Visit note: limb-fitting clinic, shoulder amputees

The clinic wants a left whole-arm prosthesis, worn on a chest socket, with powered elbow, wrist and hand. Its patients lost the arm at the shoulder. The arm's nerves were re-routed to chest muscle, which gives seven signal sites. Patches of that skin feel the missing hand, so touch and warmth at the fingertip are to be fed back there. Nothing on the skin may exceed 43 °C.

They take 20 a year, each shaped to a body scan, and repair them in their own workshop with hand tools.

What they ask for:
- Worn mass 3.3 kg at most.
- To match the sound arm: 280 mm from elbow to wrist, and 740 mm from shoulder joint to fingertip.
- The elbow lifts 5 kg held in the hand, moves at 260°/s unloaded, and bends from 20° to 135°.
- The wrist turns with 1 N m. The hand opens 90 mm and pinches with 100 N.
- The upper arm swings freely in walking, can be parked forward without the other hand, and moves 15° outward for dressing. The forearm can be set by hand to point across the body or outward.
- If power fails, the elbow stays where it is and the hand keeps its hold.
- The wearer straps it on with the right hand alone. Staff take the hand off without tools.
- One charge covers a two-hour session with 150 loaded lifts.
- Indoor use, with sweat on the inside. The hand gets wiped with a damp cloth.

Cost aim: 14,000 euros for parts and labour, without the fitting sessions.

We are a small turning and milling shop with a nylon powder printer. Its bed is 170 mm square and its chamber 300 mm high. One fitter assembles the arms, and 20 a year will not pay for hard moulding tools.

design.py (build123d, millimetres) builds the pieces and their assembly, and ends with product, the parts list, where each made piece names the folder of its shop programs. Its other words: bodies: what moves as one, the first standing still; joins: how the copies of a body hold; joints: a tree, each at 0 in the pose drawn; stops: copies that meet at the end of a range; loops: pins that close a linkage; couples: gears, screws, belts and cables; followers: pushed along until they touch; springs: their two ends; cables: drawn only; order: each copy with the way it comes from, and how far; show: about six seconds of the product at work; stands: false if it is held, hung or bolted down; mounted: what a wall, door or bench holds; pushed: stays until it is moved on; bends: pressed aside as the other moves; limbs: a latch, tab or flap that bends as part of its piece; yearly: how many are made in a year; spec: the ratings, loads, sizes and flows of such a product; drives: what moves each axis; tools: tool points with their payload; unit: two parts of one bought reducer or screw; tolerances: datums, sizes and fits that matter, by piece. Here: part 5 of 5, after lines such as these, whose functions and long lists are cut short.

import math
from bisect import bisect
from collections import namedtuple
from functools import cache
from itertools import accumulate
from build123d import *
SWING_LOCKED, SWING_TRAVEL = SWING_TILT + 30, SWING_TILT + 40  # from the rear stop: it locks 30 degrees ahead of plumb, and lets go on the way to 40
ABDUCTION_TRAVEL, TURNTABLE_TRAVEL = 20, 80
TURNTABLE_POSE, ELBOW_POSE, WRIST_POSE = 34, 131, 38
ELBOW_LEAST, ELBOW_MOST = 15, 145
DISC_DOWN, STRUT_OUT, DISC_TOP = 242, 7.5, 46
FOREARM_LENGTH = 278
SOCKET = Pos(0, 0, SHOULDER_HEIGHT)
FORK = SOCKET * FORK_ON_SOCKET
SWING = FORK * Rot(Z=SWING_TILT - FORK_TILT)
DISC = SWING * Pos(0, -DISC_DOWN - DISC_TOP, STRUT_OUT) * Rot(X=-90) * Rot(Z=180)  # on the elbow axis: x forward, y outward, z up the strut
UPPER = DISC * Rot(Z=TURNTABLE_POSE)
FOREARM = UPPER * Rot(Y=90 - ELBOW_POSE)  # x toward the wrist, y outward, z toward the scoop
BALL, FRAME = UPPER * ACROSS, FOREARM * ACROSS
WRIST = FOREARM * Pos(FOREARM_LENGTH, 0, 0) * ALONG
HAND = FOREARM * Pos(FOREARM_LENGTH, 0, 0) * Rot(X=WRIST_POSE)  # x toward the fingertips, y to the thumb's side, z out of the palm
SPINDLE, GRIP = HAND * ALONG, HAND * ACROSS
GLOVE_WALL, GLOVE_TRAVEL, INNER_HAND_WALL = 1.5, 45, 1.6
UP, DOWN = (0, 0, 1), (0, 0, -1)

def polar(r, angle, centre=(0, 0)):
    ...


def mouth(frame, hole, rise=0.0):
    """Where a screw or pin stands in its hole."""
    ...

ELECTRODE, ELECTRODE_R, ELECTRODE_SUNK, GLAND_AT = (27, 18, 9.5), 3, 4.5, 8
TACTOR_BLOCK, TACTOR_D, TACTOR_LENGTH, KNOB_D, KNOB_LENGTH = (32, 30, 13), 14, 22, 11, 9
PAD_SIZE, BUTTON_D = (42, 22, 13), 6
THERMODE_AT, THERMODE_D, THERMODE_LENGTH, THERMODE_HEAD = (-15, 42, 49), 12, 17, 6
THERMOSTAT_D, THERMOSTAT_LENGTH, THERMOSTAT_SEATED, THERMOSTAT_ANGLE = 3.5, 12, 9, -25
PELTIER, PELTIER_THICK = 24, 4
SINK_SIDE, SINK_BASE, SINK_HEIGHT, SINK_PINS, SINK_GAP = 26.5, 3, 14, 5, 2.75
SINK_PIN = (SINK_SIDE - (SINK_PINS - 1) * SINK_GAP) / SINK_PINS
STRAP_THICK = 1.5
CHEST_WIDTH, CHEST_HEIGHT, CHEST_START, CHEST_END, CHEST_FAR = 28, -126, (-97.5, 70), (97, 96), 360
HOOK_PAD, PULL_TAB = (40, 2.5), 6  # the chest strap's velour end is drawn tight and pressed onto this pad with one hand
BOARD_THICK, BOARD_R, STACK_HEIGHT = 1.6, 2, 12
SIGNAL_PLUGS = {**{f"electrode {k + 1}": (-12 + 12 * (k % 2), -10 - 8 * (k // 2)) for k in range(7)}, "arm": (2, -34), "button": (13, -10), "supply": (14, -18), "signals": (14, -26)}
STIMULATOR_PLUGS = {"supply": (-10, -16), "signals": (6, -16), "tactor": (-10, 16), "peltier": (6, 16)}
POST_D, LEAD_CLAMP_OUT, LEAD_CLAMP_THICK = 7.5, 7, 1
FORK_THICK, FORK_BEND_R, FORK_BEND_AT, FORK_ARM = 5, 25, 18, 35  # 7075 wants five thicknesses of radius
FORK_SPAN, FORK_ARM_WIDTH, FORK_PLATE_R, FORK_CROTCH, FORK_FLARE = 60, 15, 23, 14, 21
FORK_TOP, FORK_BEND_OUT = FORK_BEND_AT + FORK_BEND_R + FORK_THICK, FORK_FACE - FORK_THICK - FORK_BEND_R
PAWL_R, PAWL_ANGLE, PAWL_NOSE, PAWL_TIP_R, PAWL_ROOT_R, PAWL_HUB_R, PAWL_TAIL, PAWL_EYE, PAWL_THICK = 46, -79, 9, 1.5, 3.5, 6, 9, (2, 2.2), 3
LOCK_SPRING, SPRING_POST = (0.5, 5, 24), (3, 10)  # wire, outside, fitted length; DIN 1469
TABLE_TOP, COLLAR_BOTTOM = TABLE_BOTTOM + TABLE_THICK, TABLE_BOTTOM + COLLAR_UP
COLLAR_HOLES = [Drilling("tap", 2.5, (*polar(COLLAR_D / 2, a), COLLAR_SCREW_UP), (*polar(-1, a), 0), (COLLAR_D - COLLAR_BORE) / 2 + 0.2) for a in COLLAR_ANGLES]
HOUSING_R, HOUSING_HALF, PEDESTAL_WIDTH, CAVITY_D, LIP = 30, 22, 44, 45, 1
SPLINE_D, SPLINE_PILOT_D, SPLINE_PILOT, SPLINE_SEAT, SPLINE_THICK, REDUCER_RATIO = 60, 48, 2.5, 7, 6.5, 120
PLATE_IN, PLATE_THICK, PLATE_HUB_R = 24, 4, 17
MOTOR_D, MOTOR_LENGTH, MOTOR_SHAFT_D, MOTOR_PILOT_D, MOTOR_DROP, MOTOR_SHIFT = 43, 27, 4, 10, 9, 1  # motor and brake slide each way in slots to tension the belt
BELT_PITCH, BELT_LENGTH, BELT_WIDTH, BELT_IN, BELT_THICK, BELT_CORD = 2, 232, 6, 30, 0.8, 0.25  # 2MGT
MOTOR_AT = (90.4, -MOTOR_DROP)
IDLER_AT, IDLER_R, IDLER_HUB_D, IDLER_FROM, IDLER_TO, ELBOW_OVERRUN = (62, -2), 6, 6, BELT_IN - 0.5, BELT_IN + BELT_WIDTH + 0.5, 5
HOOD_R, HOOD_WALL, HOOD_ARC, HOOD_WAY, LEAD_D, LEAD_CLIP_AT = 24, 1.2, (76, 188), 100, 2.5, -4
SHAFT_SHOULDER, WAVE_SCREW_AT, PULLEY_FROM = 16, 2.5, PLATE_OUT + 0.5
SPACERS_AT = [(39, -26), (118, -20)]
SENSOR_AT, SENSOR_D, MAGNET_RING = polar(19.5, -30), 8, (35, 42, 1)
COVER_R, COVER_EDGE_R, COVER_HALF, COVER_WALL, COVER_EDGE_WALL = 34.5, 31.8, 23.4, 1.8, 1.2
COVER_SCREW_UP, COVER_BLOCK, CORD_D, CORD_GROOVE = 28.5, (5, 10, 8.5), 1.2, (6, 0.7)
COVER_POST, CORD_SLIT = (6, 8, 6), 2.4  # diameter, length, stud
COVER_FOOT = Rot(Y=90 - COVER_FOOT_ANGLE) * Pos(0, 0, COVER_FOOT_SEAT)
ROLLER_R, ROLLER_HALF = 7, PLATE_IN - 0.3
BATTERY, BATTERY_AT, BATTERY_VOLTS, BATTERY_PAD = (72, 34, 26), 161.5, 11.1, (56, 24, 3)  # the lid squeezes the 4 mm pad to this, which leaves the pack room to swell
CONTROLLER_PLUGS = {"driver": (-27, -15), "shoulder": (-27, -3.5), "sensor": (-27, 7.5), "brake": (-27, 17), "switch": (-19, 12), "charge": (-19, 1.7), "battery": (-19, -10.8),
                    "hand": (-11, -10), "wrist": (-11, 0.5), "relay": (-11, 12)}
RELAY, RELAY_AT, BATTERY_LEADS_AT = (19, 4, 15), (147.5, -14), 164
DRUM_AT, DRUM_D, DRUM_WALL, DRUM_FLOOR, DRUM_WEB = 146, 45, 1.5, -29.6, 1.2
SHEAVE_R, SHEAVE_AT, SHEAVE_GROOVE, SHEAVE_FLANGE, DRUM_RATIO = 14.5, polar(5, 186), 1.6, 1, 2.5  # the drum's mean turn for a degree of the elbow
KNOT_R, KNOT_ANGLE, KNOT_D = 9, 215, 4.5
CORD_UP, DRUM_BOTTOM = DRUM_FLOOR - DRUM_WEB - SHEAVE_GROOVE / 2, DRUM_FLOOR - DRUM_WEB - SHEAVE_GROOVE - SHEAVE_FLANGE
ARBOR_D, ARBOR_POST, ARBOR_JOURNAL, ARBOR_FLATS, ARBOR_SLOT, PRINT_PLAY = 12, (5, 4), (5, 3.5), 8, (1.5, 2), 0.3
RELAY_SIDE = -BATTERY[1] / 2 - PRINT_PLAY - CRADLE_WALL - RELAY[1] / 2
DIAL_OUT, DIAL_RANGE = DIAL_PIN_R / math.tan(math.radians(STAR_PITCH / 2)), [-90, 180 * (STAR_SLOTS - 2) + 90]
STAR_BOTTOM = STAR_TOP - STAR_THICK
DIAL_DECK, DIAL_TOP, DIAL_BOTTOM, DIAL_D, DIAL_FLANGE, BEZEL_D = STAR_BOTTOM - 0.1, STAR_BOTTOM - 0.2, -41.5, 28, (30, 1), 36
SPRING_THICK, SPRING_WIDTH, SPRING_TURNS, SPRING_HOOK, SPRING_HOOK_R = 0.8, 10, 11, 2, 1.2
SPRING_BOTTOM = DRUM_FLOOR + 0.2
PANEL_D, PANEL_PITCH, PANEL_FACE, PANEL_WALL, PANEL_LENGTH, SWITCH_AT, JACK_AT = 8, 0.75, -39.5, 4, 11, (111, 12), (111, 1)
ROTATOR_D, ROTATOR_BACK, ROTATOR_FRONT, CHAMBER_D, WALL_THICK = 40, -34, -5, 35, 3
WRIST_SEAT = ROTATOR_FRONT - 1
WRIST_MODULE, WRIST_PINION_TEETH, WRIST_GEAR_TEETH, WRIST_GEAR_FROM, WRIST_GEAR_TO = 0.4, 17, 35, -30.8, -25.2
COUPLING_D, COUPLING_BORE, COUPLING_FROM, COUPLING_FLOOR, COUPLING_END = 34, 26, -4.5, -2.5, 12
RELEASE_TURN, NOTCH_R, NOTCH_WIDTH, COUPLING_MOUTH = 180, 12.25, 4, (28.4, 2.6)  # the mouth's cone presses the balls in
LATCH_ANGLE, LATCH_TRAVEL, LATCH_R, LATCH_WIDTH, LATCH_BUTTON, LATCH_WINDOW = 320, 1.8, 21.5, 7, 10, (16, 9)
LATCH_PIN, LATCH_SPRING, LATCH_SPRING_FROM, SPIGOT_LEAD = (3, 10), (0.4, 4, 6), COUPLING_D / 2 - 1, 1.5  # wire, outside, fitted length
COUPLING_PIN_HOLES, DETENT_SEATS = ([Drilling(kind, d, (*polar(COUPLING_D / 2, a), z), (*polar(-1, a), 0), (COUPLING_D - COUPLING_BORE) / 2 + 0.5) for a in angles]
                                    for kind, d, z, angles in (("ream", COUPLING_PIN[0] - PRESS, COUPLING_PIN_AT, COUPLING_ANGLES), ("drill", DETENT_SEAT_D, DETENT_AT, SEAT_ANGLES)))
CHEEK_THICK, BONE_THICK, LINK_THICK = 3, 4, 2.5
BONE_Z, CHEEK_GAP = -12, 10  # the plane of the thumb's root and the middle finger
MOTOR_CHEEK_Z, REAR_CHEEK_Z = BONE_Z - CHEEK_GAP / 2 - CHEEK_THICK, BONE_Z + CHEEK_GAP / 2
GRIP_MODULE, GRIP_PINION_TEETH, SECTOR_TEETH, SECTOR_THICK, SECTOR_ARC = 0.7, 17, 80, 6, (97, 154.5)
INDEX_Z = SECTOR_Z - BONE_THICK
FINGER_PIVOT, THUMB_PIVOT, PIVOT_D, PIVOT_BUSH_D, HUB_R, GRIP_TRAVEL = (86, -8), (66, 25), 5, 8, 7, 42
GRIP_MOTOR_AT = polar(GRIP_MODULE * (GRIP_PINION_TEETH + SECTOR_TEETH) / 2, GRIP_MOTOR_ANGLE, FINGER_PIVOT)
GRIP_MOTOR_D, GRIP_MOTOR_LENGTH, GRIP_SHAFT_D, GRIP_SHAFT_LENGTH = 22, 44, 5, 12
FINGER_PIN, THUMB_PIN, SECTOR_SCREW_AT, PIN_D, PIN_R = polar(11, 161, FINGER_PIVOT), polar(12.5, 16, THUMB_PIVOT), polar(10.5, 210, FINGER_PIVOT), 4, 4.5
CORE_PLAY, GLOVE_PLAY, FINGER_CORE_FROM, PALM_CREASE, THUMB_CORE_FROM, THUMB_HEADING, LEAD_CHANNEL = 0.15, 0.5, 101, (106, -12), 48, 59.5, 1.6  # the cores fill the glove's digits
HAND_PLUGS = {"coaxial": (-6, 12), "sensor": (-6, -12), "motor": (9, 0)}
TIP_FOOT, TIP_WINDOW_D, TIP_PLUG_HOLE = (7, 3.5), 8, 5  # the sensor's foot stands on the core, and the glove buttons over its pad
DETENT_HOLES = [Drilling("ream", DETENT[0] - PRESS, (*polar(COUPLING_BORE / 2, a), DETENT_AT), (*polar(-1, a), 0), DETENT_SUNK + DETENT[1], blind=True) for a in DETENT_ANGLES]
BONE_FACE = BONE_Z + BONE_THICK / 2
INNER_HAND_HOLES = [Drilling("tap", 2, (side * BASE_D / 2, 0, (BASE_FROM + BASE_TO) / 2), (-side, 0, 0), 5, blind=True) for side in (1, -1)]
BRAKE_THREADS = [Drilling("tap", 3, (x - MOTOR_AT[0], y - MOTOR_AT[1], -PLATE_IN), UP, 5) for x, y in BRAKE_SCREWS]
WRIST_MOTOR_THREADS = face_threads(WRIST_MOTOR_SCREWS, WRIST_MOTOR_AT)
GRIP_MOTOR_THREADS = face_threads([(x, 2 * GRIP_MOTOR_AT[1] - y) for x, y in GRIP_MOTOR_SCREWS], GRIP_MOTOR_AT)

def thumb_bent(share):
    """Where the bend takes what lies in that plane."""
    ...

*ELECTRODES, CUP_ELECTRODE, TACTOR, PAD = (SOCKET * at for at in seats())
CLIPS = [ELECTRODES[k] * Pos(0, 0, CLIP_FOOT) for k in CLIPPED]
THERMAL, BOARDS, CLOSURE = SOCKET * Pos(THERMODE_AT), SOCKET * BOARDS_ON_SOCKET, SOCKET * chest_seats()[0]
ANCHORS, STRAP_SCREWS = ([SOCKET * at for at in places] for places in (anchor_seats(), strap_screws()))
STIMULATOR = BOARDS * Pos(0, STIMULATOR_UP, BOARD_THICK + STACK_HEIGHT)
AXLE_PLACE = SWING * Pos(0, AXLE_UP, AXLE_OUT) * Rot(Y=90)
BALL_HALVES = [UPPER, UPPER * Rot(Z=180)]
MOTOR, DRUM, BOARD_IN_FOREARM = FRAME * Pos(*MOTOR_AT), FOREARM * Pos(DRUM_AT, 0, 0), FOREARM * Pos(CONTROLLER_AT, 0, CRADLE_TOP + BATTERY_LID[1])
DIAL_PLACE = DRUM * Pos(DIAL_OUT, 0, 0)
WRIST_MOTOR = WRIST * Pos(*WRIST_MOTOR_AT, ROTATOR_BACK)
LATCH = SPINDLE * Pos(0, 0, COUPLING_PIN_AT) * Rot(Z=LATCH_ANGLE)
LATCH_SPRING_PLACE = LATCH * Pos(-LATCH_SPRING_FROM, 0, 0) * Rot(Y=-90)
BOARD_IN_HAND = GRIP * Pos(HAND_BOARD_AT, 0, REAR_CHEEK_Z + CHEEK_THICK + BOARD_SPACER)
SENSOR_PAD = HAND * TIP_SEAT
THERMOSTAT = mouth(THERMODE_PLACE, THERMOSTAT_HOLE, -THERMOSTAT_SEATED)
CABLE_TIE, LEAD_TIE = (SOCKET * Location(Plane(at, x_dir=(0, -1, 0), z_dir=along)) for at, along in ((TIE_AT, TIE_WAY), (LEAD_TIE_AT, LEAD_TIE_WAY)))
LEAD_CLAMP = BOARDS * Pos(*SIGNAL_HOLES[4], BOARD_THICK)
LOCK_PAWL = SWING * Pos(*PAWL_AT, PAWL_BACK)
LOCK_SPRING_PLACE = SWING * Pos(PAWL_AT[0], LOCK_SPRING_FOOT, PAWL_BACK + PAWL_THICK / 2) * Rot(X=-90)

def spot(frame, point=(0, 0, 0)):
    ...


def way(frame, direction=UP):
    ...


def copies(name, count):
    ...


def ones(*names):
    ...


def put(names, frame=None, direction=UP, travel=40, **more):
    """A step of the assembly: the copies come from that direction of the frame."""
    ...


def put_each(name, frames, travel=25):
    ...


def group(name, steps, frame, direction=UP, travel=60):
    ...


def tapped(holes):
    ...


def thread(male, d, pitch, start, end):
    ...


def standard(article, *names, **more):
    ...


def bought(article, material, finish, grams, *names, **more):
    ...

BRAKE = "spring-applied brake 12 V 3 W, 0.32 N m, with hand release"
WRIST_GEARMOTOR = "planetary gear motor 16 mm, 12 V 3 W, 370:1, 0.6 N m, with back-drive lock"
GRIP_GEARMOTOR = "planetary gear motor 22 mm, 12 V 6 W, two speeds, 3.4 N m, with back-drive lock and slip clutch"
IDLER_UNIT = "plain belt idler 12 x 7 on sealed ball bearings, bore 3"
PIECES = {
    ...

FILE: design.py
    **bought(BRAKE, "steel", "blackened steel", 66, "Brake", threads=tapped(BRAKE_THREADS)),
    **bought(BRAKE, "steel", "steel", 9, "Brake disc"),
    **bought("2MGT pulley, 32 teeth, D-bore 6", "aluminium", "aluminium", 6, "Big pulley"),
    **bought("2MGT pulley, 16 teeth, D-bore 4", "aluminium", "aluminium", 1.3, "Small pulley"),
    **bought(f"GT3 toothed belt {BELT_LENGTH}-2MGT-6, glass cord", "rubber", "black rubber", 1.8, "Belt"),
    **bought(IDLER_UNIT, "steel", "steel", 1.3, "Idler hub"),
    **bought(IDLER_UNIT, "aluminium", "aluminium", 1.8, "Idler"),
    **bought("absolute magnet ring 35 x 42", "ferrite", "black", 2, "Magnet ring"),
    **bought("magnetic angle read head 8 mm, 5 V", "ABS", "black plastic", 1.5, "Angle sensor"),
    **bought("rubber sleeve 5 x 8 x 6", "rubber NBR", "black rubber", 0.2, "Buffer"),
    **bought("lithium-ion battery 11.1 V 1.8 Ah 20 A with fuse, protection, charge balancer and thermistor", "plastic", "#2850a0 plastic", 140, "Battery"),
    **bought("self-adhesive foam pad 56 x 24 x 4", "foam", "black foam", 0.5, "Battery pad"),
    **bought("brushless motor driver module 12 V, 15 A, 20 A peak", "FR4", "green", 12, "Motor driver"),
    **bought("solid-state relay module 12 V 30 A, 10 uA when off, with keyed XT30 plugs", "FR4", "black plastic", 4, "Power relay"),
    **bought("latching push switch 8 mm, 12 V 3 A", "ABS", "black plastic", 2, "Power switch", threads=[thread(True, PANEL_D, PANEL_PITCH, PANEL_LENGTH, 0)]),
    **bought("charging socket 8 mm with break contact, 12.6 V 3 A", "ABS", "black plastic", 2, "Charging socket", threads=[thread(True, PANEL_D, PANEL_PITCH, PANEL_LENGTH, 0)]),
    **bought("panel nut M8 x 0.75", "brass", "chrome", 0.6, "Panel nut", threads=[thread(False, PANEL_D, PANEL_PITCH, 0, 2)]),
    **bought("spiral torsion spring 0.8 x 10 x 930 with round hooks, 95 N mm/rad", "spring steel", "steel", 58, "Balance spring", flexible=True),
    **bought(WRIST_GEARMOTOR, "steel", "steel", 38, "Wrist motor", threads=tapped(WRIST_MOTOR_THREADS)),
    **bought(WRIST_GEARMOTOR, "steel", "steel", 0.55, "Wrist motor shaft"),
    **bought(GRIP_GEARMOTOR, "steel", "steel", 92, "Grip motor", threads=tapped(GRIP_MOTOR_THREADS)),
    **bought(GRIP_GEARMOTOR, "steel", "steel", 2.6, "Grip motor shaft"),
    **bought("coaxial slip ring plug for a quick-disconnect wrist, 4 ways, 2 A", "brass", "gold", 2, "Coaxial stem"),
    **bought("coaxial slip ring socket with sprung contacts, 4 ways, 2 A", "PA6", "black plastic", 4, "Coaxial socket"),
    **bought("circlip DIN 471 20 x 1.2", "spring steel", "blackened steel", 2, "Circlip"),
    **bought("snap ring for bores SB 13, 13 x 1", "spring steel", "blackened steel", 0.35, "Hub snap ring"),
    **bought("snap ring for shafts SW 6, 6 x 0.7", "spring steel", "blackened steel", 0.07, "Shaft snap ring"),
    **bought("fingertip sensor for force, temperature and texture, 5 V", "silicone", "#d99a80 plastic", 0.5, "Fingertip sensor"),

    **standard("BEARING 6804", "Wrist bearing inner", "Wrist bearing outer"),
    **standard("BEARING 686", "Shaft bearing inner", "Shaft bearing outer"),
    **standard("INSERT M3x6", "Board insert", "Shell insert"),
    **standard("INSERT M3x4", "Cradle insert", "Hook pad insert"),
    **standard("ISO10642 M2x6", "Grip motor screw", "Inner hand screw"),
    **standard("ISO10642 M2x14", "Wrist motor screw"),
    **standard("ISO10642 M2.5x8", "Input hub screw", "Lower cover screw"),
    **standard("ISO10642 M3x6", "Hook pad screw"),
    **standard("ISO10642 M3x10", "Fork screw"),
    **standard("ISO10642 M3x8", "Cradle screw", "Sector screw"),
    **standard("ISO10642 M3x12", "Grip bridge screw"),
    **standard("ISO10642 M3x16", "Cheek screw"),
    **standard("ISO10642 M4x10", "Cross bar screw"),
    **standard("ISO10642 M4x12", "Hub screw", "Turntable screw", "Frame screw"),
    **standard("ISO10642 M4x16", "Shell screw"),
    **standard("ISO10642 M6x20", "Disc screw"),
    **standard("ISO4762 M2x10", "Hand board screw"),
    **standard("ISO4762 M3x8", "Clamp screw"),
    **standard("ISO4762 M3x16", "Lid screw"),
    **standard("ISO4762 M5x25", "Flexspline screw"),
    **standard("ISO4762 M5x12", "Foot bolt", finish="stainless steel"),
    **standard("ISO7380 M3x4", "Clip stud"),
    **standard("ISO7380 M3x6", "Board screw", "Guard screw", "Ball cover screw"),
    **standard("ISO7380 M3x8", "Motor screw", "Brake screw", "Lead clamp screw"),
    **standard("ISO7380 M3x12", "Idler screw"),
    **standard("ISO7380 M4x12", "Strut screw", finish="blackened steel"),
    **standard("ISO7380 M4x8", "Toe screw"),
    **standard("ISO4026 M2.5x3", "Collar screw"),
    **standard("ISO4026 M3x6", "Wave set screw"),
    **standard("ISO4026 M3x8", "Shell set screw"),
    **standard("ISO4026 M4x12", "Rest screw"),
    **standard("TAPPING 2.2x6.5", "Dial cover screw"),
    **standard("TAPPING 2.2x13", "Controller screw"),
    **standard("TAPPING 2.9x6.5", "Clip screw"),
    **standard("TAPPING 2.9x9.5", "Strap screw"),
    **standard("ISO4032 M3", "Clip nut"),
    **standard("ISO7089 M5", "Foot washer"),
}

BODIES = {
    "socket": ones("Socket front", "Socket back"),
    "swing plate": [*ones("Swing plate", "Swing bearing outer", "Axle", "Lock spring", "Pawl pin", "Pawl shim", "Spring post"), *copies("Axle pin", 2)],
    "lock pawl": ["Lock pawl-1"],
    "upper arm": [*ones("Lever", "Clamp screw", "Lever buffer", "Rest screw", "Strut", "Strut foot", "Foot washer", "Foot bolt", "Toe screw", "Adapter disc", "Disc screw", "Turntable stop pin"), *copies("Strut screw", 3)],
    "elbow ball": [*ones("Elbow housing", "Turntable", "Slide ring", "Friction ring", "Collar", "Circular spline", "Elbow lid", "Magnet ring"), *copies("Elbow bearing outer", 2), *copies("Buffer pin", 2),
                   *copies("Collar screw", 3), *copies("Turntable screw", 4), *copies("Cover post", 2), *copies("Ball cover", 2), *copies("Ball cover screw", 2), *copies("Lower cover screw", 2), *copies("Lid screw", 8), *copies("Buffer", 2)],
    "forearm": [*ones("Output plate", "Drive plate", "Output hub", "Input hub", "Hub snap ring", "Idler hub", "Idler screw", "Flexspline", "Clamp ring", "Cord roller", "Angle sensor", "Belt", "Elbow stator", "Brake", "Motor hood", "Cradle",
                      "Battery", "Battery pad", "Battery lid", "Controller board", "Motor driver", "Forearm shell", "Scoop insert", "Power relay", "Power switch", "Charging socket", "Dial cover", "Cross bar", "Hub dowel",
                      "Wrist sleeve", "Lock ring", "Rotator housing", "Motor wall", "Wrist motor", "Wrist bush", "Wrist bridge", "Coaxial stem"), *copies("Wrist bridge spacer", 2),
                *copies("Flexspline screw", 6), *copies("Frame spacer", 2), *copies("Frame screw", 4), *copies("Shaft bearing outer", 2), *copies("Motor screw", 3), *copies("Brake screw", 3), *copies("Cradle insert", 4),
                *copies("Cradle screw", 4), *copies("Cross bar screw", 2), *copies("Dial cover screw", 2), *copies("Controller screw", 4), *copies("Shell screw", 2), *copies("Wrist motor screw", 2), *copies("Wrist bearing outer", 2),
                *copies("Elbow bearing inner", 2), *copies("Input hub screw", 3), *copies("Panel nut", 2), "Belt guard-1", *copies("Guard screw", 2), *copies("Shell insert", 2), *copies("Shell set screw", 2)],
    "wave generator": [*ones("Wave shaft", "Wave generator", "Big pulley", "Wave set screw", "Shaft snap ring"), *copies("Shaft bearing inner", 2)],
    "elbow rotor": ones("Elbow rotor", "Small pulley", "Brake disc"),
    "idler": ["Idler-1"],
    "balance drum": ["Balance drum-1"],
    "balance arbor": ones("Balance arbor", "Star wheel", "Balance spring"),
    "balance dial": ["Balance dial-1", *copies("Dial pin", 2)],
    "wrist pinion": ones("Wrist motor shaft", "Wrist pinion"),
    "hand": [*ones("Hand base", "Wrist spindle", "Wrist gear", "Circlip", "Latch spring", "Coaxial socket", "Motor cheek", "Rear cheek", "Grip motor", "Finger pivot", "Thumb pivot", "Hand board", "Inner hand", "Glove", "Grip bridge"),
             *copies("Wrist bearing inner", 2), *copies("Coupling pin", 3), *copies("Coupling detent", 3), *copies("Grip bush", 2), *copies("Grip bridge spacer", 2), *copies("Grip bridge screw", 2),
             *copies("Cheek screw", 3), *copies("Grip motor screw", 3), *copies("Hand board spacer", 2), *copies("Hand board screw", 2), *copies("Inner hand screw", 2)],
    "wrist latch": ones("Wrist latch", "Latch pin"),
    "grip pinion": ones("Grip motor shaft", "Grip pinion"),
    "fingers": [*ones("Finger pair", "Sector", "Pivot bush", "Link pin", "Finger core", "Fingertip sensor"), *copies("Sector screw", 2)],
    "thumb": ["Thumb-1", "Pivot bush-2", "Link pin-2", "Thumb core-1"],
    "link": ["Link-1"],
}


def joined(how, *pairs):
    """Each pair: one copy, then all that are joined to it."""
    return [[other, first, how] for first, *others in pairs for other in others]


# The pulleys are driven by their flats; retaining compound only keeps them on the shafts.
# Every screw in metal is fitted with medium threadlocker, which no join names
JOINS = [
    *joined("glue", (*ones("Socket front", "Socket back", "Edge trim", "Electrode cup", "Stimulator block", "Thermode"), *copies("Electrode holder", 4), "Electrode holder-6"), (*ones("Socket back", "Edge trim", "Switch pad"), *copies("Electrode holder", 6)[4:]),
            *zip([*copies("Electrode holder", 6), "Electrode cup-1"], copies("Electrode", 7)),
            ones("Stimulator block", "Tactor"), ones("Switch pad", "Mode button"), ones("Thermode", "Thermostat"), ones("Peltier element", "Thermode", "Heat sink"), ones("Elbow housing", "Magnet ring"), ones("Output plate", "Angle sensor"), ones("Motor hood", "Output plate", "Drive plate"),
            ones("Cradle", "Motor driver", "Power relay"), ones("Wave shaft", "Big pulley"), ones("Elbow rotor", "Small pulley"), ones("Battery", "Battery pad"), ones("Forearm shell", "Wrist sleeve"),
            ones("Finger pair", "Finger core"), ones("Thumb", "Thumb core"), ones("Motor wall", "Coaxial stem"), ones("Hand base", "Coaxial socket"), ones("Wrist latch", "Latch pin")),
    *joined("snap", (*ones("Wrist spindle", "Circlip"), *copies("Coupling detent", 3)), ones("Forearm shell", "Scoop insert"), ones("Input hub", "Hub snap ring"), ones("Wave shaft", "Shaft snap ring")),
    *joined("sew", ("Neck strap-1", *copies("Strap anchor", 2))),
    *joined("press", ("Socket back-1", *copies("Board insert", 6)), ("Socket front-1", *copies("Hook pad insert", 4)), ones("Swing plate", "Pawl pin", "Spring post"),
            ("Cradle-1", *copies("Cradle insert", 4)), ("Forearm shell-1", *copies("Shell insert", 2)), ("Balance dial-1", *copies("Dial pin", 2)), ones("Fork", "Swing stop pin"), ones("Swing hub", "Swing bearing inner"),
            ones("Swing plate", "Swing bearing outer"), *((name, *copies("Axle pin", 2)) for name in ones("Swing plate", "Axle")), ones("Adapter disc", "Turntable stop pin"),
            ("Elbow housing-1", "Elbow bearing outer-1", *copies("Buffer pin", 2)), *zip(copies("Buffer pin", 2), copies("Buffer", 2)), ("Elbow lid-1", "Elbow bearing outer-2"),
            ones("Output hub", "Elbow bearing inner", "Hub dowel"), ("Input hub-1", "Elbow bearing inner-2", *copies("Shaft bearing outer", 2)), ("Wave shaft-1", *copies("Shaft bearing inner", 2)),
            ("Rotator housing-1", "Motor wall-1", *copies("Wrist bearing outer", 2)),
            ("Wrist spindle-1", "Wrist gear-1", *copies("Wrist bearing inner", 2), *copies("Coupling pin", 3)), ("Hand base-1", *copies("Coupling detent", 3)), ones("Motor wall", "Wrist bush"), ("Grip bridge-1", "Grip bush-2"), ones("Finger core", "Fingertip sensor"),
            ones("Finger pair", "Pivot bush", "Link pin"), ("Thumb-1", "Pivot bush-2", "Link pin-2"),
            ones("Motor cheek", "Finger pivot", "Thumb pivot", "Grip bush"), ones("Rear cheek", "Finger pivot", "Thumb pivot")),
]


def hinge(name, on, moves, frame, point=(0, 0, 0), axis=UP, **more):
    return {"name": name, "type": "hinge", "on": on, "moves": moves, "at": spot(frame, point), "axis": way(frame, axis), **more}


ELBOW_RANGE = [ELBOW_LEAST - ELBOW_POSE, ELBOW_MOST - ELBOW_POSE]
TURNTABLE_RANGE = [-TURNTABLE_TRAVEL - TURNTABLE_POSE, TURNTABLE_TRAVEL - TURNTABLE_POSE]
JOINTS = [
    hinge("swing", "socket", "swing plate", SWING, axis=DOWN, range=[0, SWING_TRAVEL], holds_by="hand"),
    hinge("swing lock", "swing plate", "lock pawl", LOCK_PAWL, (0, 0, PAWL_THICK / 2)),
    hinge("abduction", "swing plate", "upper arm", AXLE_PLACE, axis=DOWN, range=[0, ABDUCTION_TRAVEL], holds_by=["Lever-1", "Axle-1"]),
    hinge("turntable", "upper arm", "elbow ball", UPPER, (0, 0, TABLE_TOP), range=TURNTABLE_RANGE, holds_by=["Friction ring-1", "Adapter disc-1"], after={"elbow": ELBOW_RANGE[0]}),
    hinge("elbow", "elbow ball", "forearm", FRAME, range=ELBOW_RANGE),
    hinge("wave generator", "forearm", "wave generator", FRAME, (0, 0, SHAFT_SHOULDER)),
    hinge("elbow rotor", "forearm", "elbow rotor", MOTOR, (0, 0, PLATE_IN)),
    hinge("idler", "forearm", "idler", FRAME, (*IDLER_AT, BELT_IN + BELT_WIDTH / 2)),
    hinge("balance drum", "forearm", "balance drum", DRUM, (0, 0, CORD_UP)),
    hinge("balance dial", "forearm", "balance dial", DIAL_PLACE, (0, 0, (DIAL_TOP + DIAL_BOTTOM) / 2), range=DIAL_RANGE, holds_by=["Dial pin-1", "Star wheel-1"]),
    hinge("balance arbor", "forearm", "balance arbor", DRUM, (0, 0, STAR_BOTTOM)),
    hinge("wrist", "forearm", "hand", WRIST, (0, 0, WRIST_SEAT)),
    hinge("wrist pinion", "forearm", "wrist pinion", WRIST_MOTOR),
    {"name": "wrist latch", "type": "slide", "on": "hand", "moves": "wrist latch", "at": spot(LATCH, (COUPLING_D / 2, 0, 0)), "axis": way(LATCH, (1, 0, 0)), "range": [0, LATCH_TRAVEL]},
    hinge("grip", "hand", "fingers", GRIP, (*FINGER_PIVOT, BONE_Z), range=[0, GRIP_TRAVEL]),
    hinge("grip pinion", "hand", "grip pinion", GRIP, (*GRIP_MOTOR_AT, MOTOR_CHEEK_Z)),
    hinge("thumb", "hand", "thumb", GRIP, (*THUMB_PIVOT, BONE_Z)),
    hinge("link", "fingers", "link", GRIP, (*FINGER_PIN, BONE_FACE + LINK_THICK / 2)),
]

SOCKET_STEPS = [
    put("Socket front-1"), put("Socket back-1", SOCKET, (1, -1, 1)),
    put("Edge trim-1", in_place="threaded"),  # pushed onto the rim bit by bit
    put(copies("Board insert", 6), BOARDS),
    put(copies("Nut bar", 2), FORK),
    *put_each("Electrode holder", ELECTRODES), put("Electrode cup-1", CUP_ELECTRODE), *put_each("Electrode", [*ELECTRODES, CUP_ELECTRODE]),
    *(step for k, at in enumerate(CLIPS, 1) for step in group(f"clip {k}", [put(f"Electrode clip-{k}"), put(f"Clip stud-{k}", at), put(f"Clip nut-{k}", at, DOWN, 5)], at)),
    *put_each("Clip screw", CLIPS),
    put("Stimulator block-1", TACTOR), put(ones("Tactor", "Tactor knob"), TACTOR), put("Switch pad-1", PAD), put("Mode button-1", PAD),
    put("Thermode-1", THERMAL), put("Thermostat-1", THERMOSTAT, travel=12), put("Peltier element-1", THERMAL), put("Heat sink-1", THERMAL),
    *group("neck strap", [put("Neck strap-1"), *put_each("Strap anchor", ANCHORS)], SOCKET),
    put(copies("Hook pad insert", 4), CLOSURE), put("Hook pad-1", CLOSURE), put(copies("Hook pad screw", 4), CLOSURE),
    put("Chest strap-1", in_place="wound"),  # the limp webbing is laid round
    *put_each("Strap washer", STRAP_SCREWS), *put_each("Strap screw", STRAP_SCREWS),
    put("Signal board-1", BOARDS), put(ones("Board screw", "Lead clamp"), BOARDS), put("Lead clamp screw-1", BOARDS), put(copies("Board spacer", 4), BOARDS), put("Stimulator board-1", BOARDS), put(copies("Board screw", 5)[1:], BOARDS),
]

SHOULDER_STEPS = [
    put("Swing plate-1"), put(ones("Swing bearing inner", "Swing bearing outer"), SWING), put("Swing hub-1", SWING), put("Hub spacer-1", SWING, DOWN),
    *group("fork", [put("Fork-1"), put("Swing stop pin-1", FORK)], FORK, DOWN), put(copies("Hub screw", 3), FORK, DOWN),
    put(ones("Pawl shim", "Spring post"), SWING, DOWN), put("Lock pawl-1", SWING, DOWN), put("Pawl pin-1", SWING, DOWN), put("Lock spring-1", SWING, DOWN),
    put("Lever-1", SWING), put("Axle-1", AXLE_PLACE), put([*copies("Axle pin", 2), *ones("Clamp screw", "Rest screw", "Lever buffer")], SWING),
]
INPUT_STEPS = [
    put("Elbow lid-1"), put(["Elbow bearing inner-2", "Elbow bearing outer-2"], FRAME, DOWN), put("Input hub-1", FRAME, DOWN),
    *(put([f"Shaft bearing inner-{k}", f"Shaft bearing outer-{k}"], FRAME) for k in (1, 2)), put("Hub snap ring-1", FRAME), put("Wave shaft-1", FRAME, DOWN), put("Shaft snap ring-1", FRAME),
    put("Wave generator-1", FRAME, DOWN), put("Wave set screw-1", FRAME, (1, 0, 0)),
]
CRADLE_STEPS = [
    put("Cradle-1"), put(copies("Cradle insert", 2), FRAME, DOWN), put(copies("Cradle insert", 4)[2:], FRAME), put("Power relay-1", FRAME),
    put("Battery-1", FOREARM), put("Battery pad-1", FOREARM), put("Battery lid-1", FOREARM), put("Controller board-1", FOREARM), put(copies("Controller screw", 4), FOREARM), put("Motor driver-1", FOREARM, (-1, 0, 0)),
]
BALANCE_STEPS = [
    put("Dial cover-1"), *group("dial", [put("Balance dial-1"), put(copies("Dial pin", 2), DRUM)], DRUM),
    put("Star wheel-1", DRUM), put("Balance arbor-1", DRUM), put("Balance drum-1", DRUM), put("Balance spring-1", DRUM),
]
WRIST_DRIVE_STEPS = [
    put("Motor wall-1"), put(ones("Wrist bush", "Coaxial stem"), WRIST, DOWN), put(ones("Wrist motor", "Wrist motor shaft"), WRIST, DOWN),
    put(["Wrist pinion-1", *copies("Wrist bridge spacer", 2)], WRIST), put("Wrist bridge-1", WRIST), put(copies("Wrist motor screw", 2), WRIST),
]
ROTATOR_STEPS = [
    put("Rotator housing-1"), *(put([f"Wrist bearing inner-{k}", f"Wrist bearing outer-{k}"], WRIST, DOWN) for k in (2, 1)),
    *group("spindle", [put("Wrist spindle-1"), *put_each("Coupling pin", [mouth(SPINDLE, hole) for hole in COUPLING_PIN_HOLES])], WRIST), put("Circlip-1", WRIST, DOWN), put("Wrist gear-1", WRIST, DOWN),
    *group("wrist drive", WRIST_DRIVE_STEPS, WRIST, DOWN),
]
FINGER_STEPS = [
    put("Finger pair-1"), put(ones("Pivot bush", "Link pin"), GRIP), put("Sector-1", GRIP, (-1, 0, 0)), put(copies("Sector screw", 2), GRIP, DOWN),
    *group("finger core", [put("Finger core-1"), put("Fingertip sensor-1", SENSOR_PAD)], HAND),
]
HAND_STEPS = [
    put("Motor cheek-1"), put("Grip bush-1", GRIP), put(ones("Grip motor", "Grip motor shaft"), GRIP), put(copies("Grip motor screw", 3), GRIP, DOWN),
    *group("fingers", FINGER_STEPS, GRIP, (1, 0, 0)), put(["Grip pinion-1", *copies("Grip bridge spacer", 2)], GRIP, DOWN),
    *group("grip bridge", [put("Grip bridge-1"), put("Grip bush-2", GRIP, DOWN)], GRIP, DOWN), put(copies("Grip bridge screw", 2), GRIP, DOWN),
    *group("thumb", [put("Thumb-1"), put(["Pivot bush-2", "Link pin-2"], GRIP), put("Thumb core-1", GRIP * thumb_bent(1), (*polar(1, THUMB_HEADING), 0), 60)], GRIP), put("Link-1", GRIP),
    *group("hand base", [put("Hand base-1"), *put_each("Coupling detent", [mouth(SPINDLE, hole) for hole in DETENT_HOLES]), put("Coaxial socket-1", SPINDLE, DOWN)], SPINDLE, DOWN),
    put("Rear cheek-1", GRIP), put(copies("Cheek screw", 3), GRIP, DOWN), put(ones("Finger pivot", "Thumb pivot"), GRIP),
    # Coaxial socket, motor and sensor are plugged in while the board lies open.
    put(copies("Hand board spacer", 2), GRIP), put("Hand board-1", GRIP), put(copies("Hand board screw", 2), GRIP),
    put("Inner hand-1", path=[way(HAND, move) for move in ((-5, 0, 0), (-22, 0, -1.8), (-60, 0, 0))]), *put_each("Inner hand screw", [mouth(SPINDLE, hole) for hole in INNER_HAND_HOLES]),
]
ARM_STEPS = [
    put("Elbow housing-1"), put([*copies("Buffer pin", 2), "Magnet ring-1"], BALL, DOWN), put(copies("Buffer", 2), BALL, DOWN),
    put(ones("Elbow bearing inner", "Elbow bearing outer"), BALL), *group("output hub", [put("Output hub-1"), put("Hub dowel-1", FRAME, DOWN)], BALL), put("Flexspline-1", BALL), put("Clamp ring-1", BALL),
    *group("output side", [put("Output plate-1"), put(ones("Brake", "Brake disc"), FRAME), put([*copies("Brake screw", 3), "Angle sensor-1"], FRAME, DOWN)], FRAME, DOWN), put(copies("Flexspline screw", 6), FRAME, DOWN),
    put("Circular spline-1", BALL), *group("input side", INPUT_STEPS, BALL), put(copies("Lid screw", 8), BALL),
    *(put(f"{name}-{k}", at, (1, 0, 0), 20) for name in ("Cover post", "Ball cover", "Ball cover screw") for k, at in enumerate(BALL_HALVES, 1)), *put_each("Lower cover screw", [at * COVER_FOOT for at in BALL_HALVES], 15),
    put("Turntable-1", UPPER, travel=10), put(copies("Turntable screw", 4), UPPER), put("Friction ring-1", UPPER),
    *group("disc", [put("Adapter disc-1"), put("Strut-1", DISC), put(ones("Disc screw", "Turntable stop pin"), DISC, DOWN), put("Strut foot-1", SWING), put("Toe screw-1", DISC, travel=12),
                    put("Foot washer-1", SWING), put("Foot bolt-1", SWING)], UPPER),
    put("Slide ring-1", UPPER, travel=DISC_DOWN), put("Collar-1", UPPER, travel=DISC_DOWN), *put_each("Collar screw", [mouth(UPPER, hole) for hole in COLLAR_HOLES], 10),
    put([*copies("Frame spacer", 2), "Cross bar-1"], FRAME), put([*copies("Frame screw", 2), "Cross bar screw-1"], FRAME, DOWN), put("Cord roller-1", FRAME, travel=60),
    *group("drive side", [put("Drive plate-1"), put(ones("Elbow stator", "Elbow rotor"), FRAME, DOWN), put(copies("Motor screw", 3), FRAME)], FRAME), put([*copies("Frame screw", 4)[2:], "Cross bar screw-2", *copies("Input hub screw", 3)], FRAME),
    put("Belt guard-1", FRAME), put(copies("Guard screw", 2), FRAME),
    # The belt goes on slack with both pulleys and the idler; then motor and brake are drawn back in their slots.
    *group("belt drive", [put(ones("Big pulley", "Small pulley")), put("Belt-1", in_place="wound")], FRAME), put(ones("Idler hub", "Idler"), FRAME), put("Idler screw-1", FRAME),
    put("Motor hood-1", FRAME, (*polar(1, HOOD_WAY), 0), 32),
    *group("cradle", CRADLE_STEPS, FOREARM, (1, 0, 0), 90), put(copies("Cradle screw", 2), FRAME, DOWN), put(copies("Cradle screw", 4)[2:], FRAME),
    {"group": "shell", "steps": [put("Forearm shell-1"), put([*ones("Power switch", "Charging socket"), *copies("Shell insert", 2)], FOREARM, DOWN), put(copies("Panel nut", 2), FOREARM, travel=90), put("Wrist sleeve-1", WRIST)]},
    put("@shell", path=[way(FOREARM, move) for move in ((20, 0, -1.9), (0, 0, -1.4), (220, 0, 0))]), put(copies("Shell screw", 2), FOREARM, DOWN), put(copies("Shell set screw", 2), FOREARM, DOWN),
    *group("balance", BALANCE_STEPS, DRUM, DOWN), put(copies("Dial cover screw", 2), DRUM, DOWN),
    *group("rotator", ROTATOR_STEPS, WRIST, travel=90), put("Lock ring-1", WRIST),
    # The leads of rotator, switch and charging socket are plugged in through the open hatch.
    put("Scoop insert-1", path=[way(FOREARM, move) for move in ((0, 0, 45), (260, 0, 20))]),
]
COUPLING_STEPS = [
    *group("latch", [put("Wrist latch-1"), put("Latch spring-1", LATCH, (1, 0, 0), 10)], WRIST), put("Latch pin-1", LATCH, (1, 0, 0)),
    {"group": "hand", "steps": HAND_STEPS},
    put("@hand", WRIST, travel=60, turn={"at": spot(WRIST), "axis": way(WRIST), "angle": RELEASE_TURN}, aside={copy: way(LATCH, (LATCH_TRAVEL, 0, 0)) for copy in BODIES["wrist latch"]}),
    put("Glove-1", along="Inner hand-1"),  # the glove is stretched on
]


def run(body, frame, *points):
    return [(body, Vector(spot(frame, p))) for p in points]


def lead(d, colour, *runs):
    stations = [station for points in runs for station in points]
    legs = [(b[1] - a[1]).normalized() for a, b in zip(stations, stations[1:])]
    ways = [(a + b).normalized() for a, b in zip(legs[:1] + legs, legs + legs[-1:])]
    return {"d": d, "finish": f"{colour} plastic", "through": [[body, list(point), [round(v, 3) for v in heading]] for (body, point), heading in zip(stations, ways)]}


def pair(d, across, *runs):
    """A red and a black core side by side."""
    return [lead(d, colour, *([(body, point + Vector(across) * side * 0.55 * d) for body, point in points] for points in runs)) for colour, side in ((RED, 1), ("black", -1))]


def plug(body, board, at, side, rise=7):
    """The arch of a lead that comes from that side, in degrees, down into its plug."""
    top = BOARD_THICK + rise
    return run(body, board, (*polar(rise, side, at), top + rise), (*polar(0.3 * rise, side, at), top + 0.7 * rise), (*at, top), (*at, BOARD_THICK))


def on_socket(*points):
    return run("socket", SOCKET, *points)


def in_forearm(*points):
    return run("forearm", FOREARM, *points)


def controller_plug(name, side):
    return plug("forearm", BOARD_IN_FOREARM, CONTROLLER_PLUGS[name], side, 4.5)


def electrode_lead(k, at, colour, *points):
    back, (x, y) = ELECTRODE[2] - ELECTRODE_SUNK, SIGNAL_PLUGS[f"electrode {k}"]
    return lead(2.2, colour, run("socket", at, (-GLAND_AT - 2, 0, back + 1), (-GLAND_AT - 8, 0, back + 2)), on_socket(*points), run("socket", BOARDS, (-36, y + k % 2 * 3, 8)), plug("socket", BOARDS, (x, y), 180))


def peltier_run(pin):
    """From under the fork to that pin of the stimulator board's plug."""
    x, y = STIMULATOR_PLUGS["peltier"]
    return [*on_socket(*((*p, z + 1.5 * pin) for *p, z in ((14, 25, 31), (34, 31, 19), (56, 43, 6), (84, 58, 8)))), *plug("socket", STIMULATOR, (x + 2 * pin, y), 160)]


def motor_lead(d, colour, y, angle):
    (x0, z0), (x1, z1) = (polar(MOTOR_D / 2 + out, angle, MOTOR_AT) for out in (6, 0))
    return lead(d, colour, in_forearm((117.5, y, 8), (116.5, y - 2, z0 + 6), (x0 + 1, (y + STATOR_RIM) / 2 - 3, z0 + 5), (x0, STATOR_RIM, z0), (x1, STATOR_RIM, z1)))


def lacing(y, z):
    """A cord from arm to arm of the fork, through the heat sink."""
    edge, level = (FORK_SPAN + FORK_ARM_WIDTH) / 2 + 0.4, THERMODE_HEAD + PELTIER_THICK + SINK_BASE + 0.6
    front, back = ([*run("socket", FORK, (side * edge, FORK_TOP - FORK_THICK, z), (side * edge, FORK_TOP, z), (side * (edge - 2), FORK_TOP + 1.5, z)), *run("socket", THERMAL, *((side * (SINK_SIDE / 2 + k), y, level) for k in (1, -1)))]
                   for side in (-1, 1))
    return lead(0.6, "white", front, back[::-1])


def balance_cord():
    """Braided polyethylene, 1.5 kN: from its eye, round the roller and the sheave, to its knot."""
    eye = [(PEDESTAL_WIDTH / 2 + COVER_POST[1] - CORD_D / 2, *polar((COVER_POST[0] + CORD_D) / 2, a, (0, COVER_SCREW_UP))) for a in range(-90, 226, 45)]
    bend = [polar(ROLLER_R + CORD_D / 2, a, SPACERS_AT[0]) for a in (165, 200, 235, 270)]
    wrap = [*(polar(SHEAVE_R, KNOT_ANGLE - a, SHEAVE_AT) for a in range(310, 0, -30)), *(polar(r, KNOT_ANGLE, SHEAVE_AT) for r in (SHEAVE_R - CORD_D, KNOT_R))]
    return lead(CORD_D, "white", run("elbow ball", UPPER, *eye, (COVER_R - 3.5, 0, 21), (COVER_R, 0, 8)), in_forearm(*((x, 0, z) for x, z in bend), (90, -7.5, -32.6)), run("balance drum", DRUM, *((*p, CORD_UP) for p in wrap)))


GREY, PALE, RED = "#66717a", "#cfc8d0", "#c0202a"
OUTWARD, FORWARD = way(FOREARM, (0, 1, 0)), way(FOREARM, (1, 0, 0))
PELTIER_EDGE, STATOR_RIM, RELAY_PLUGS = (-PELTIER / 2, THERMODE_HEAD + PELTIER_THICK / 2), 6.25 - PLATE_IN, (RELAY_SIDE, RELAY_AT[1] + RELAY[2])
# Supply rails
#   11.1 V, 3 A: the battery, behind the controller's fuse and the power switch; a plug in the charging socket breaks it. It feeds the power relay's input, the brake, the wrist, the hand and the shoulder's boards.
#   11.1 V, 20 A: the battery, behind its own fuse and protection and the power relay. It feeds the elbow's driver (12 A at the rated torque, 18.5 A peak) by 1.5 mm2 cores.
#   5 V, 0.1 A: a regulator on each of the controller, signal and hand boards, for logic, electrodes and sensors.
# Elbow motor: driver module, enabled by the controller; three phase cores of 1.5 mm2, and a five-core lead for the Hall sensors. Brake (0.3 A): a transistor on the controller.
# Angle sensor and the battery's thermistor (the yellow core): controller inputs.
# Wrist motor (0.8 A peak): a bridge on the controller. Grip motor (1 A peak) and fingertip sensor: the hand board, through the coaxial plug.
# Electrodes and mode button: inputs of the signal board, which talks to the controller through the pale four-core lead.
# Tactor and Peltier element: bridges on the stimulator board. Series resistors hold the element to 0.2 A, its thermistor (the lilac lead) regulates it, and the thermostat in its return opens at 43 C.
# The power switch is the stop: the relay takes the driver's supply away, the brake falls in, and wrist and grip hold by their locks.
CABLES = [
    electrode_lead(1, ELECTRODES[0], GREY, (-49, 41, 27), (-39, 30, 30), (-22, 28, 35), (2, 29, 37), (26, 30, 24), (49, 46, 13), (66, 55, -14)),
    electrode_lead(2, ELECTRODES[1], GREY, (-107, 126, -20), (-101, 118, -9), (-92, 98, -6), (-79, 72, 0), (-69, 57, 7), (-52, 41, 18), (-40, 31, 23), (-23, 26, 29), (2, 26, 31), (27, 29.5, 18), (50, 44, 10), (67, 53, -19)),
    electrode_lead(3, CUP_ELECTRODE, "white", (-46, 28, -9), (-34, 27, 8), (-17, 23, 19), (2, 22, 21), (25, 26, 15), (48, 39, 10), (63, 47, -10), (70, 51, -34)),
    electrode_lead(4, ELECTRODES[3], GREY, (-89, 62, -75), (-72, 51, -53), (-50, 39, -40), (-35, 30, -15), (-23, 24, 5), (-4, 21, 15), (26, 25, 11), (47, 36, 9), (62, 44, -11), (70, 50, -39)),
    electrode_lead(5, ELECTRODES[2], GREY, (-41, 32, -44), (-32, 28, -20), (-20, 23, 0), (-2, 20, 10), (28, 24, 8), (46, 32, 8), (61, 41, -12), (71, 49, -44)),
    electrode_lead(6, ELECTRODES[4], GREY, (84, 52, -86)),
    electrode_lead(7, ELECTRODES[5], "#283a9a", (44, 26, 2), (53, 31, -6), (60, 38, -24), (71, 48, -49)),
    lead(1.6, "black", run("socket", TACTOR, (0, TACTOR_D / 2, 17), (-3, 16, 16)), on_socket((-114, 124, -22), (-99, 108, -1), (-82, 71, 2), (-70, 55, 9), (-52, 40, 22), (-40, 29, 26), (-22, 26, 32), (2, 27, 34), (28, 30, 20), (53, 47, 9), (80, 54, 0)),
         plug("socket", STIMULATOR, STIMULATOR_PLUGS["tactor"], 180)),
    *(lead(1.4, colour, run("socket", THERMAL, (x, *PELTIER_EDGE), (x + 2, PELTIER_EDGE[0] - 5, PELTIER_EDGE[1] - 1)), run("socket", CABLE_TIE, (0, -0.75 * pin, -3), (0, -0.75 * pin, 3)), peltier_run(pin))
      for colour, x, pin in ((RED, -9, -1), ("#b8a0d0", -6, 1))),
    lead(1.4, "black", run("socket", THERMAL, (3, *PELTIER_EDGE), (5, PELTIER_EDGE[0] - 6, PELTIER_EDGE[1] - 1)), run("socket", THERMOSTAT, (0, -1, THERMOSTAT_LENGTH + 5), (0, -0.8, THERMOSTAT_LENGTH))),
    lead(1.4, RED, run("socket", THERMOSTAT, (0, 0.8, THERMOSTAT_LENGTH), (0, 0.8, THERMOSTAT_LENGTH + 5)), peltier_run(0)),
    lacing(-(SINK_PIN + SINK_GAP) / 2, -47.5), lacing((SINK_PIN + SINK_GAP) / 2, -50.5),
    *pair(1.1, way(PAD, (0, 1, 0)), run("socket", PAD, (-BUTTON_D / 2, 0, 7), (-PAD_SIZE[0] / 2 - 3, 0, 7)), on_socket((84, 56, -11), (112, 47, -27), (124, 47, -30), (123, 57, -16), (120, 67, -8), (126, 80, -24)), plug("socket", BOARDS, SIGNAL_PLUGS["button"], 150, 10)),
    *pair(1.2, way(BOARDS, (0, 1, 0)), plug("socket", BOARDS, SIGNAL_PLUGS["supply"], 150)[::-1], on_socket((124, 76, -46), (135, 70, -38), (126, 68, -18), (116, 70, -12)), plug("socket", STIMULATOR, STIMULATOR_PLUGS["supply"], 110, 5)),
    lead(1.6, "#283a9a", plug("socket", BOARDS, SIGNAL_PLUGS["signals"], 230)[::-1], on_socket((112, 76, -92), (100, 60, -94), (92, 54, -78), (104, 56, -54)), plug("socket", STIMULATOR, STIMULATOR_PLUGS["signals"], 200, 5)),
    lead(LEAD_D, PALE, plug("socket", BOARDS, SIGNAL_PLUGS["arm"], 150)[::-1], run("socket", LEAD_CLAMP, (-5, 13, 8), *((-LEAD_CLAMP_OUT, y, LEAD_D / 2 + LEAD_CLAMP_THICK) for y in (6, 2, -2, -6)), (-7, -15, 12)), run("socket", LEAD_TIE, (0, 0, -3), (0, 0, 3)), on_socket((145, 60, -104)), run("upper arm", SOCKET, (146, 60, -132), (170, 60, -164), (173, 58, -198)),
         run("elbow ball", SOCKET, (172, 48, -232), (178, 10, -240)), in_forearm((-8, 50, -12), (-24, 40, -72), (-50, 32, -118), (-44, 30, -136), (-26, 33, -122), (-4, 44, -64), (24, 50, -14), (38, 46, 13), (48, 33, 21), (70, 14, 19), *((MOTOR_AT[0] + x, -LEAD_CLIP_AT, MOTOR_AT[1] + HOOD_R + LEAD_D / 2) for x in (-8, -3, 2)),
                                                                                 *((x, -LEAD_CLIP_AT, z) for x, z in ((97, 19.2), (106, 27.2), (111.5, 32.4), (115, 33.8), (120, 31)))),
         controller_plug("shoulder", 180)),
    # The pale lead's spare strand arches round the front of the collar and hangs free.
    lead(1.2, "#c8b498", in_forearm((84, -22, 13.5), (80, -27, 25), (68, -21, 30), (62, 2, 23), (55, 24, 23), (46, 38, 22), (36, 48, 13), (22, 51, -14), (2, 38, -71), (-8, 34, -103), (-46, 28, -183))),
    lead(0.6, "#b8b0a8", run("socket", CLOSURE, *((side * (CHEST_WIDTH / 2 - 1), -(HOOK_PAD[0] + PULL_TAB) / 2, STRAP_THICK + 0.2) for side in (-1, 1)))),  # the seam across the chest strap's end
    *(lead(1.4, colour, in_forearm(*((BATTERY_LEADS_AT + 5 + 1.5 * pin + x, y, z) for x, y, z in ((0, -BATTERY[1] / 2, 5), (0, -22.5, 6.5), (-1, -25.8, 13), (-4, -25, 19), (-10, -19, 24)))),
           plug("forearm", BOARD_IN_FOREARM, polar(2.5 * pin, 90, CONTROLLER_PLUGS["battery"]), -20, 4.5)) for colour, pin in ((RED, -1), ("black", 0), ("yellow", 1))),
    *pair(2.2, FORWARD, in_forearm((BATTERY_LEADS_AT - 2, -BATTERY[1] / 2, 5), (162, -22, 6), (158, -26.5, 9), (154, -22.5, 7), (154, *RELAY_PLUGS))),
    *pair(2.2, FORWARD, in_forearm((146.5, *RELAY_PLUGS), (146.5, -22, 6), (143, -27, 10.5), (131, -27, 12), (122, -22, 16), (120.5, -14, 15), (120.5, -12.5, 8))),
    *pair(1, FORWARD, in_forearm((150.3, *RELAY_PLUGS), (150.3, -22.5, 7), (151, -26.5, 15), (152, -20, 25), (152, -6, 29)), controller_plug("relay", -60)),
    motor_lead(2.2, RED, -8, 32), motor_lead(2.2, "black", -5.5, 40), motor_lead(2.2, "white", -3, 48), motor_lead(1.8, GREY, -0.5, 56),
    lead(1.6, "black", in_forearm((120, 4, 8), (120, 3, 17), (123, -4, 23)), controller_plug("driver", 120)),
    *pair(1.1, OUTWARD, in_forearm((100, 17, 8), (106, 17, 16)), controller_plug("brake", 180)),
    lead(1.4, "black", in_forearm((SENSOR_AT[0], PLATE_IN + 7.5, SENSOR_AT[1]), (20, 35, -7), (35, 35, -2), (60, 32, 2), (85, 31, 7), (102, 27, 13), (117, 17, 22)), controller_plug("sensor", 170)),
    *pair(1.4, OUTWARD, in_forearm((*SWITCH_AT, PANEL_FACE + PANEL_LENGTH), (111, 12, -22), (113, 12, -10), (112, 12, 6), (115, 13, 22), (125, 13, 27)), controller_plug("switch", 180)),
    lead(1.6, "black", in_forearm((*JACK_AT, PANEL_FACE + PANEL_LENGTH), (112, 3, -24), (114.5, 6, -10), (112, 6, 6), (115, 5, 23), (125, 3, 28)), controller_plug("charge", 180)),
    *pair(1.1, OUTWARD, in_forearm((206, 0, -2.4), (205, 0.5, 11), (198, 0.5, 22), (178, 0.5, 26)), controller_plug("wrist", 0)),
    lead(1.8, "black", in_forearm((FOREARM_LENGTH + ROTATOR_BACK, 0, 0), (236, 0, 1), (214, -4, 13), (197, -7, 23), (178, -10, 26)), controller_plug("hand", 0)),
    lead(1.4, "black", run("hand", GRIP, (COUPLING_END - 2, 0, 0), (16, 0, 0), (21, 4, -0.8), (24, 15, -1), (24.5, 20, 4)), plug("hand", BOARD_IN_HAND, HAND_PLUGS["coaxial"], 90, 4)),
    lead(1.2, "black", run("hand", GRIP, (GRIP_MOTOR_AT[0] - GRIP_MOTOR_D / 2, GRIP_MOTOR_AT[1], 22), (40, 7, 19)), plug("hand", BOARD_IN_HAND, HAND_PLUGS["motor"], 90, 4)),
    lead(1, "black", plug("hand", BOARD_IN_HAND, HAND_PLUGS["sensor"], -90, 4)[::-1], run("hand", GRIP, (25, -19, 2), (30, -16, -7), (40, -15, -15), (47, -14, -21.5), (54, -8, -28), (68, -6, -32), (*FINGER_PIVOT, -32)),
         run("fingers", GRIP, *((*p, INDEX_Z - LEAD_CHANNEL / 2) for p in ((100, -12), (110, -15), (144, -18), (160, -11), (167.5, -6.5)))), run("fingers", SENSOR_PAD, (0, 1.2, -TIP_FOOT[1]))),
    balance_cord(),
]

product = {
    "name": "Myoelectric whole-arm prosthesis, left",
    "yearly": 20,
    "pieces": PIECES,
    "bodies": BODIES,
    "joins": JOINS,
    "tolerances": {"together": [["Motor cheek", "Rear cheek"]]},
    "joints": JOINTS,
    "stops": [*({"joint": "swing", "at": end, "between": ["Swing plate-1", "Swing stop pin-1"]} for end in (0, SWING_TRAVEL)),
              {"joint": "abduction", "at": 0, "between": ["Rest screw-1", "Swing plate-1"]}, {"joint": "abduction", "at": ABDUCTION_TRAVEL, "between": ["Lever-1", "Swing plate-1"]},
              *({"joint": "turntable", "at": end, "between": ["Turntable-1", "Turntable stop pin-1"]} for end in TURNTABLE_RANGE),
              *({"joint": "wrist latch", "at": end, "between": ["Wrist latch-1", "Wrist spindle-1"]} for end in (0, LATCH_TRAVEL)),
              *({"joint": "balance dial", "at": end, "between": ["Star wheel-1", "Dial cover-1"]} for end in DIAL_RANGE), {"joint": "grip", "at": 0, "between": ["Finger pair-1", "Motor cheek-1"]}],
    "loops": [{"between": ["link", "thumb"], "at": spot(GRIP, (*THUMB_PIN, BONE_FACE + LINK_THICK / 2)), "axis": way(GRIP)}],
    "couples": [{"follows": "wave generator", "drive": "elbow", "ratio": -REDUCER_RATIO - 1, "between": ["Wave generator-1", "Circular spline-1"], "unit": True},
                {"follows": "elbow rotor", "drive": "wave generator", "between": ["Small pulley-1", "Big pulley-1"], "belt": "Belt-1"},
                {"follows": "idler", "drive": "wave generator", "between": ["Idler-1", "Big pulley-1"], "belt": "Belt-1", "crossed": True},
                {"follows": "balance drum", "drive": "elbow", "ratio": DRUM_RATIO, "cable": True},
                {"follows": "wrist pinion", "drive": "wrist", "ratio": -WRIST_GEAR_TEETH / WRIST_PINION_TEETH, "between": ["Wrist pinion-1", "Wrist gear-1"]},
                {"follows": "grip pinion", "drive": "grip", "ratio": -SECTOR_TEETH / GRIP_PINION_TEETH, "between": ["Grip pinion-1", "Sector-1"]}],
    # Fully wound, the balance spring stands at 250 degrees with the elbow bent and 575 with it straight (890 MPa); it gives the level forearm 2.2 N m
    "springs": [{"copy": "Lock spring-1", "from": ["swing plate", spot(LOCK_SPRING_PLACE)], "to": ["lock pawl", spot(LOCK_SPRING_PLACE, (0, 0, LOCK_SPRING[2]))]},
                {"copy": "Latch spring-1", "from": ["hand", spot(LATCH_SPRING_PLACE)], "to": ["wrist latch", spot(LATCH_SPRING_PLACE, (0, 0, LATCH_SPRING[2]))]},
                {"copy": "Balance spring-1", "from": ["balance arbor", spot(DRUM, (ARBOR_D / 2 - 1, 0, SPRING_BOTTOM + SPRING_WIDTH / 2))], "to": ["balance drum", spot(DRUM, (DRUM_D / 2 - 1, 0, SPRING_BOTTOM + SPRING_WIDTH / 2))]}],
    "limbs": [{"name": "glove fingers", "of": "Glove-1", "box": [[100, -50, -45], [200, 50, 25]], "at": spot(GRIP, FINGER_PIVOT), "axis": way(GRIP), "range": [0, GLOVE_TRAVEL]},
              {"name": "glove thumb", "of": "Glove-1", "box": [[45, -15, 32], [125, 45, 110]], "at": spot(GRIP, THUMB_PIVOT), "axis": way(GRIP, DOWN), "range": [0, GLOVE_TRAVEL]}],
    # The closing hand folds the glove's web, and the palm dents the hollow ball of its thumb.
    "bends": [*(ones("Glove", name) for name in ("Finger pair", "Finger core", "Thumb", "Thumb core")), ["glove thumb", "glove fingers"], ["glove thumb", "Finger core-1"]],
    "followers": [{"joint": "swing lock", "between": ["Lock pawl-1", "Fork-1"], "pushed": True}, {"joint": "balance arbor", "between": ["Star wheel-1", *copies("Dial pin", 2)], "pushed": True},
                  *({"joint": limb, "between": [limb, core], "pushed": True} for limb, core in (("glove fingers", "Finger core-1"), ("glove thumb", "Thumb core-1")))],
    # Elbow: 0.13 N m x 242 x 0.70; its peak is the driver's current limit. Wrist: 0.6 N m x 35 / 17 x 0.9.
    # Grip: 3.4 N m x 80 / 17 x 0.9, which on the 144 mm lever of finger and thumb together pinches with 100 N; at its peak the clutch slips.
    # Only the elbow has a brake; wrist and grip hold by back-drive locks
    "drives": [{"joint": "elbow", "by": ["Elbow stator-1", "Elbow rotor-1"], "rated": 22, "peak": 34, "speed": 260, "brake": True},
               {"joint": "wrist", "by": ["Wrist motor-1", "Wrist motor shaft-1"], "rated": 1.1, "peak": 1.65, "speed": 87, "brake": True},
               {"joint": "grip", "by": ["Grip motor-1", "Grip motor shaft-1"], "rated": 14.4, "peak": 15.2, "speed": 110, "brake": True}],
    "tools": [{"on": "Hand base-1", "at": spot(GRIP, (110, 20, 0)), "payload_kg": 5}],
    "cables": CABLES,
    "order": [*SOCKET_STEPS, *group("shoulder", SHOULDER_STEPS, FORK, (0, 1, 0), 80), put(copies("Fork screw", 6), FORK, (0, 1, 0)), put(copies("Cable tie", 2), in_place="tied"),
              *group("arm", ARM_STEPS, SWING), put(copies("Strut screw", 3), SWING), *COUPLING_STEPS],
    "show": [{"move": {"elbow": -70, "swing": SWING_LOCKED}, "seconds": 1.5}, {"move": {"wrist": -60, "turntable": -30, "abduction": 12}, "seconds": 1}, {"move": {"grip": GRIP_TRAVEL}, "seconds": 0.8},
             {"move": {"elbow": -10, "wrist": 120}, "seconds": 1.5}, {"move": {"grip": 0, "swing": SWING_TRAVEL}, "seconds": 0.6}, {"move": {"elbow": 0, "swing": 0, "wrist": 0, "turntable": 0, "abduction": 0}, "seconds": 1.4}],
    "stands": False,
    "mounted": BODIES["socket"],  # it is worn on the chest and held by its straps
    "spec": {"grams": 2900,
             "volts": BATTERY_VOLTS, "hot": {"Peltier element-1": 45}, "loads": [{"on": "Hand base-1", "newtons": 50, "way": list(DOWN)}]},
}
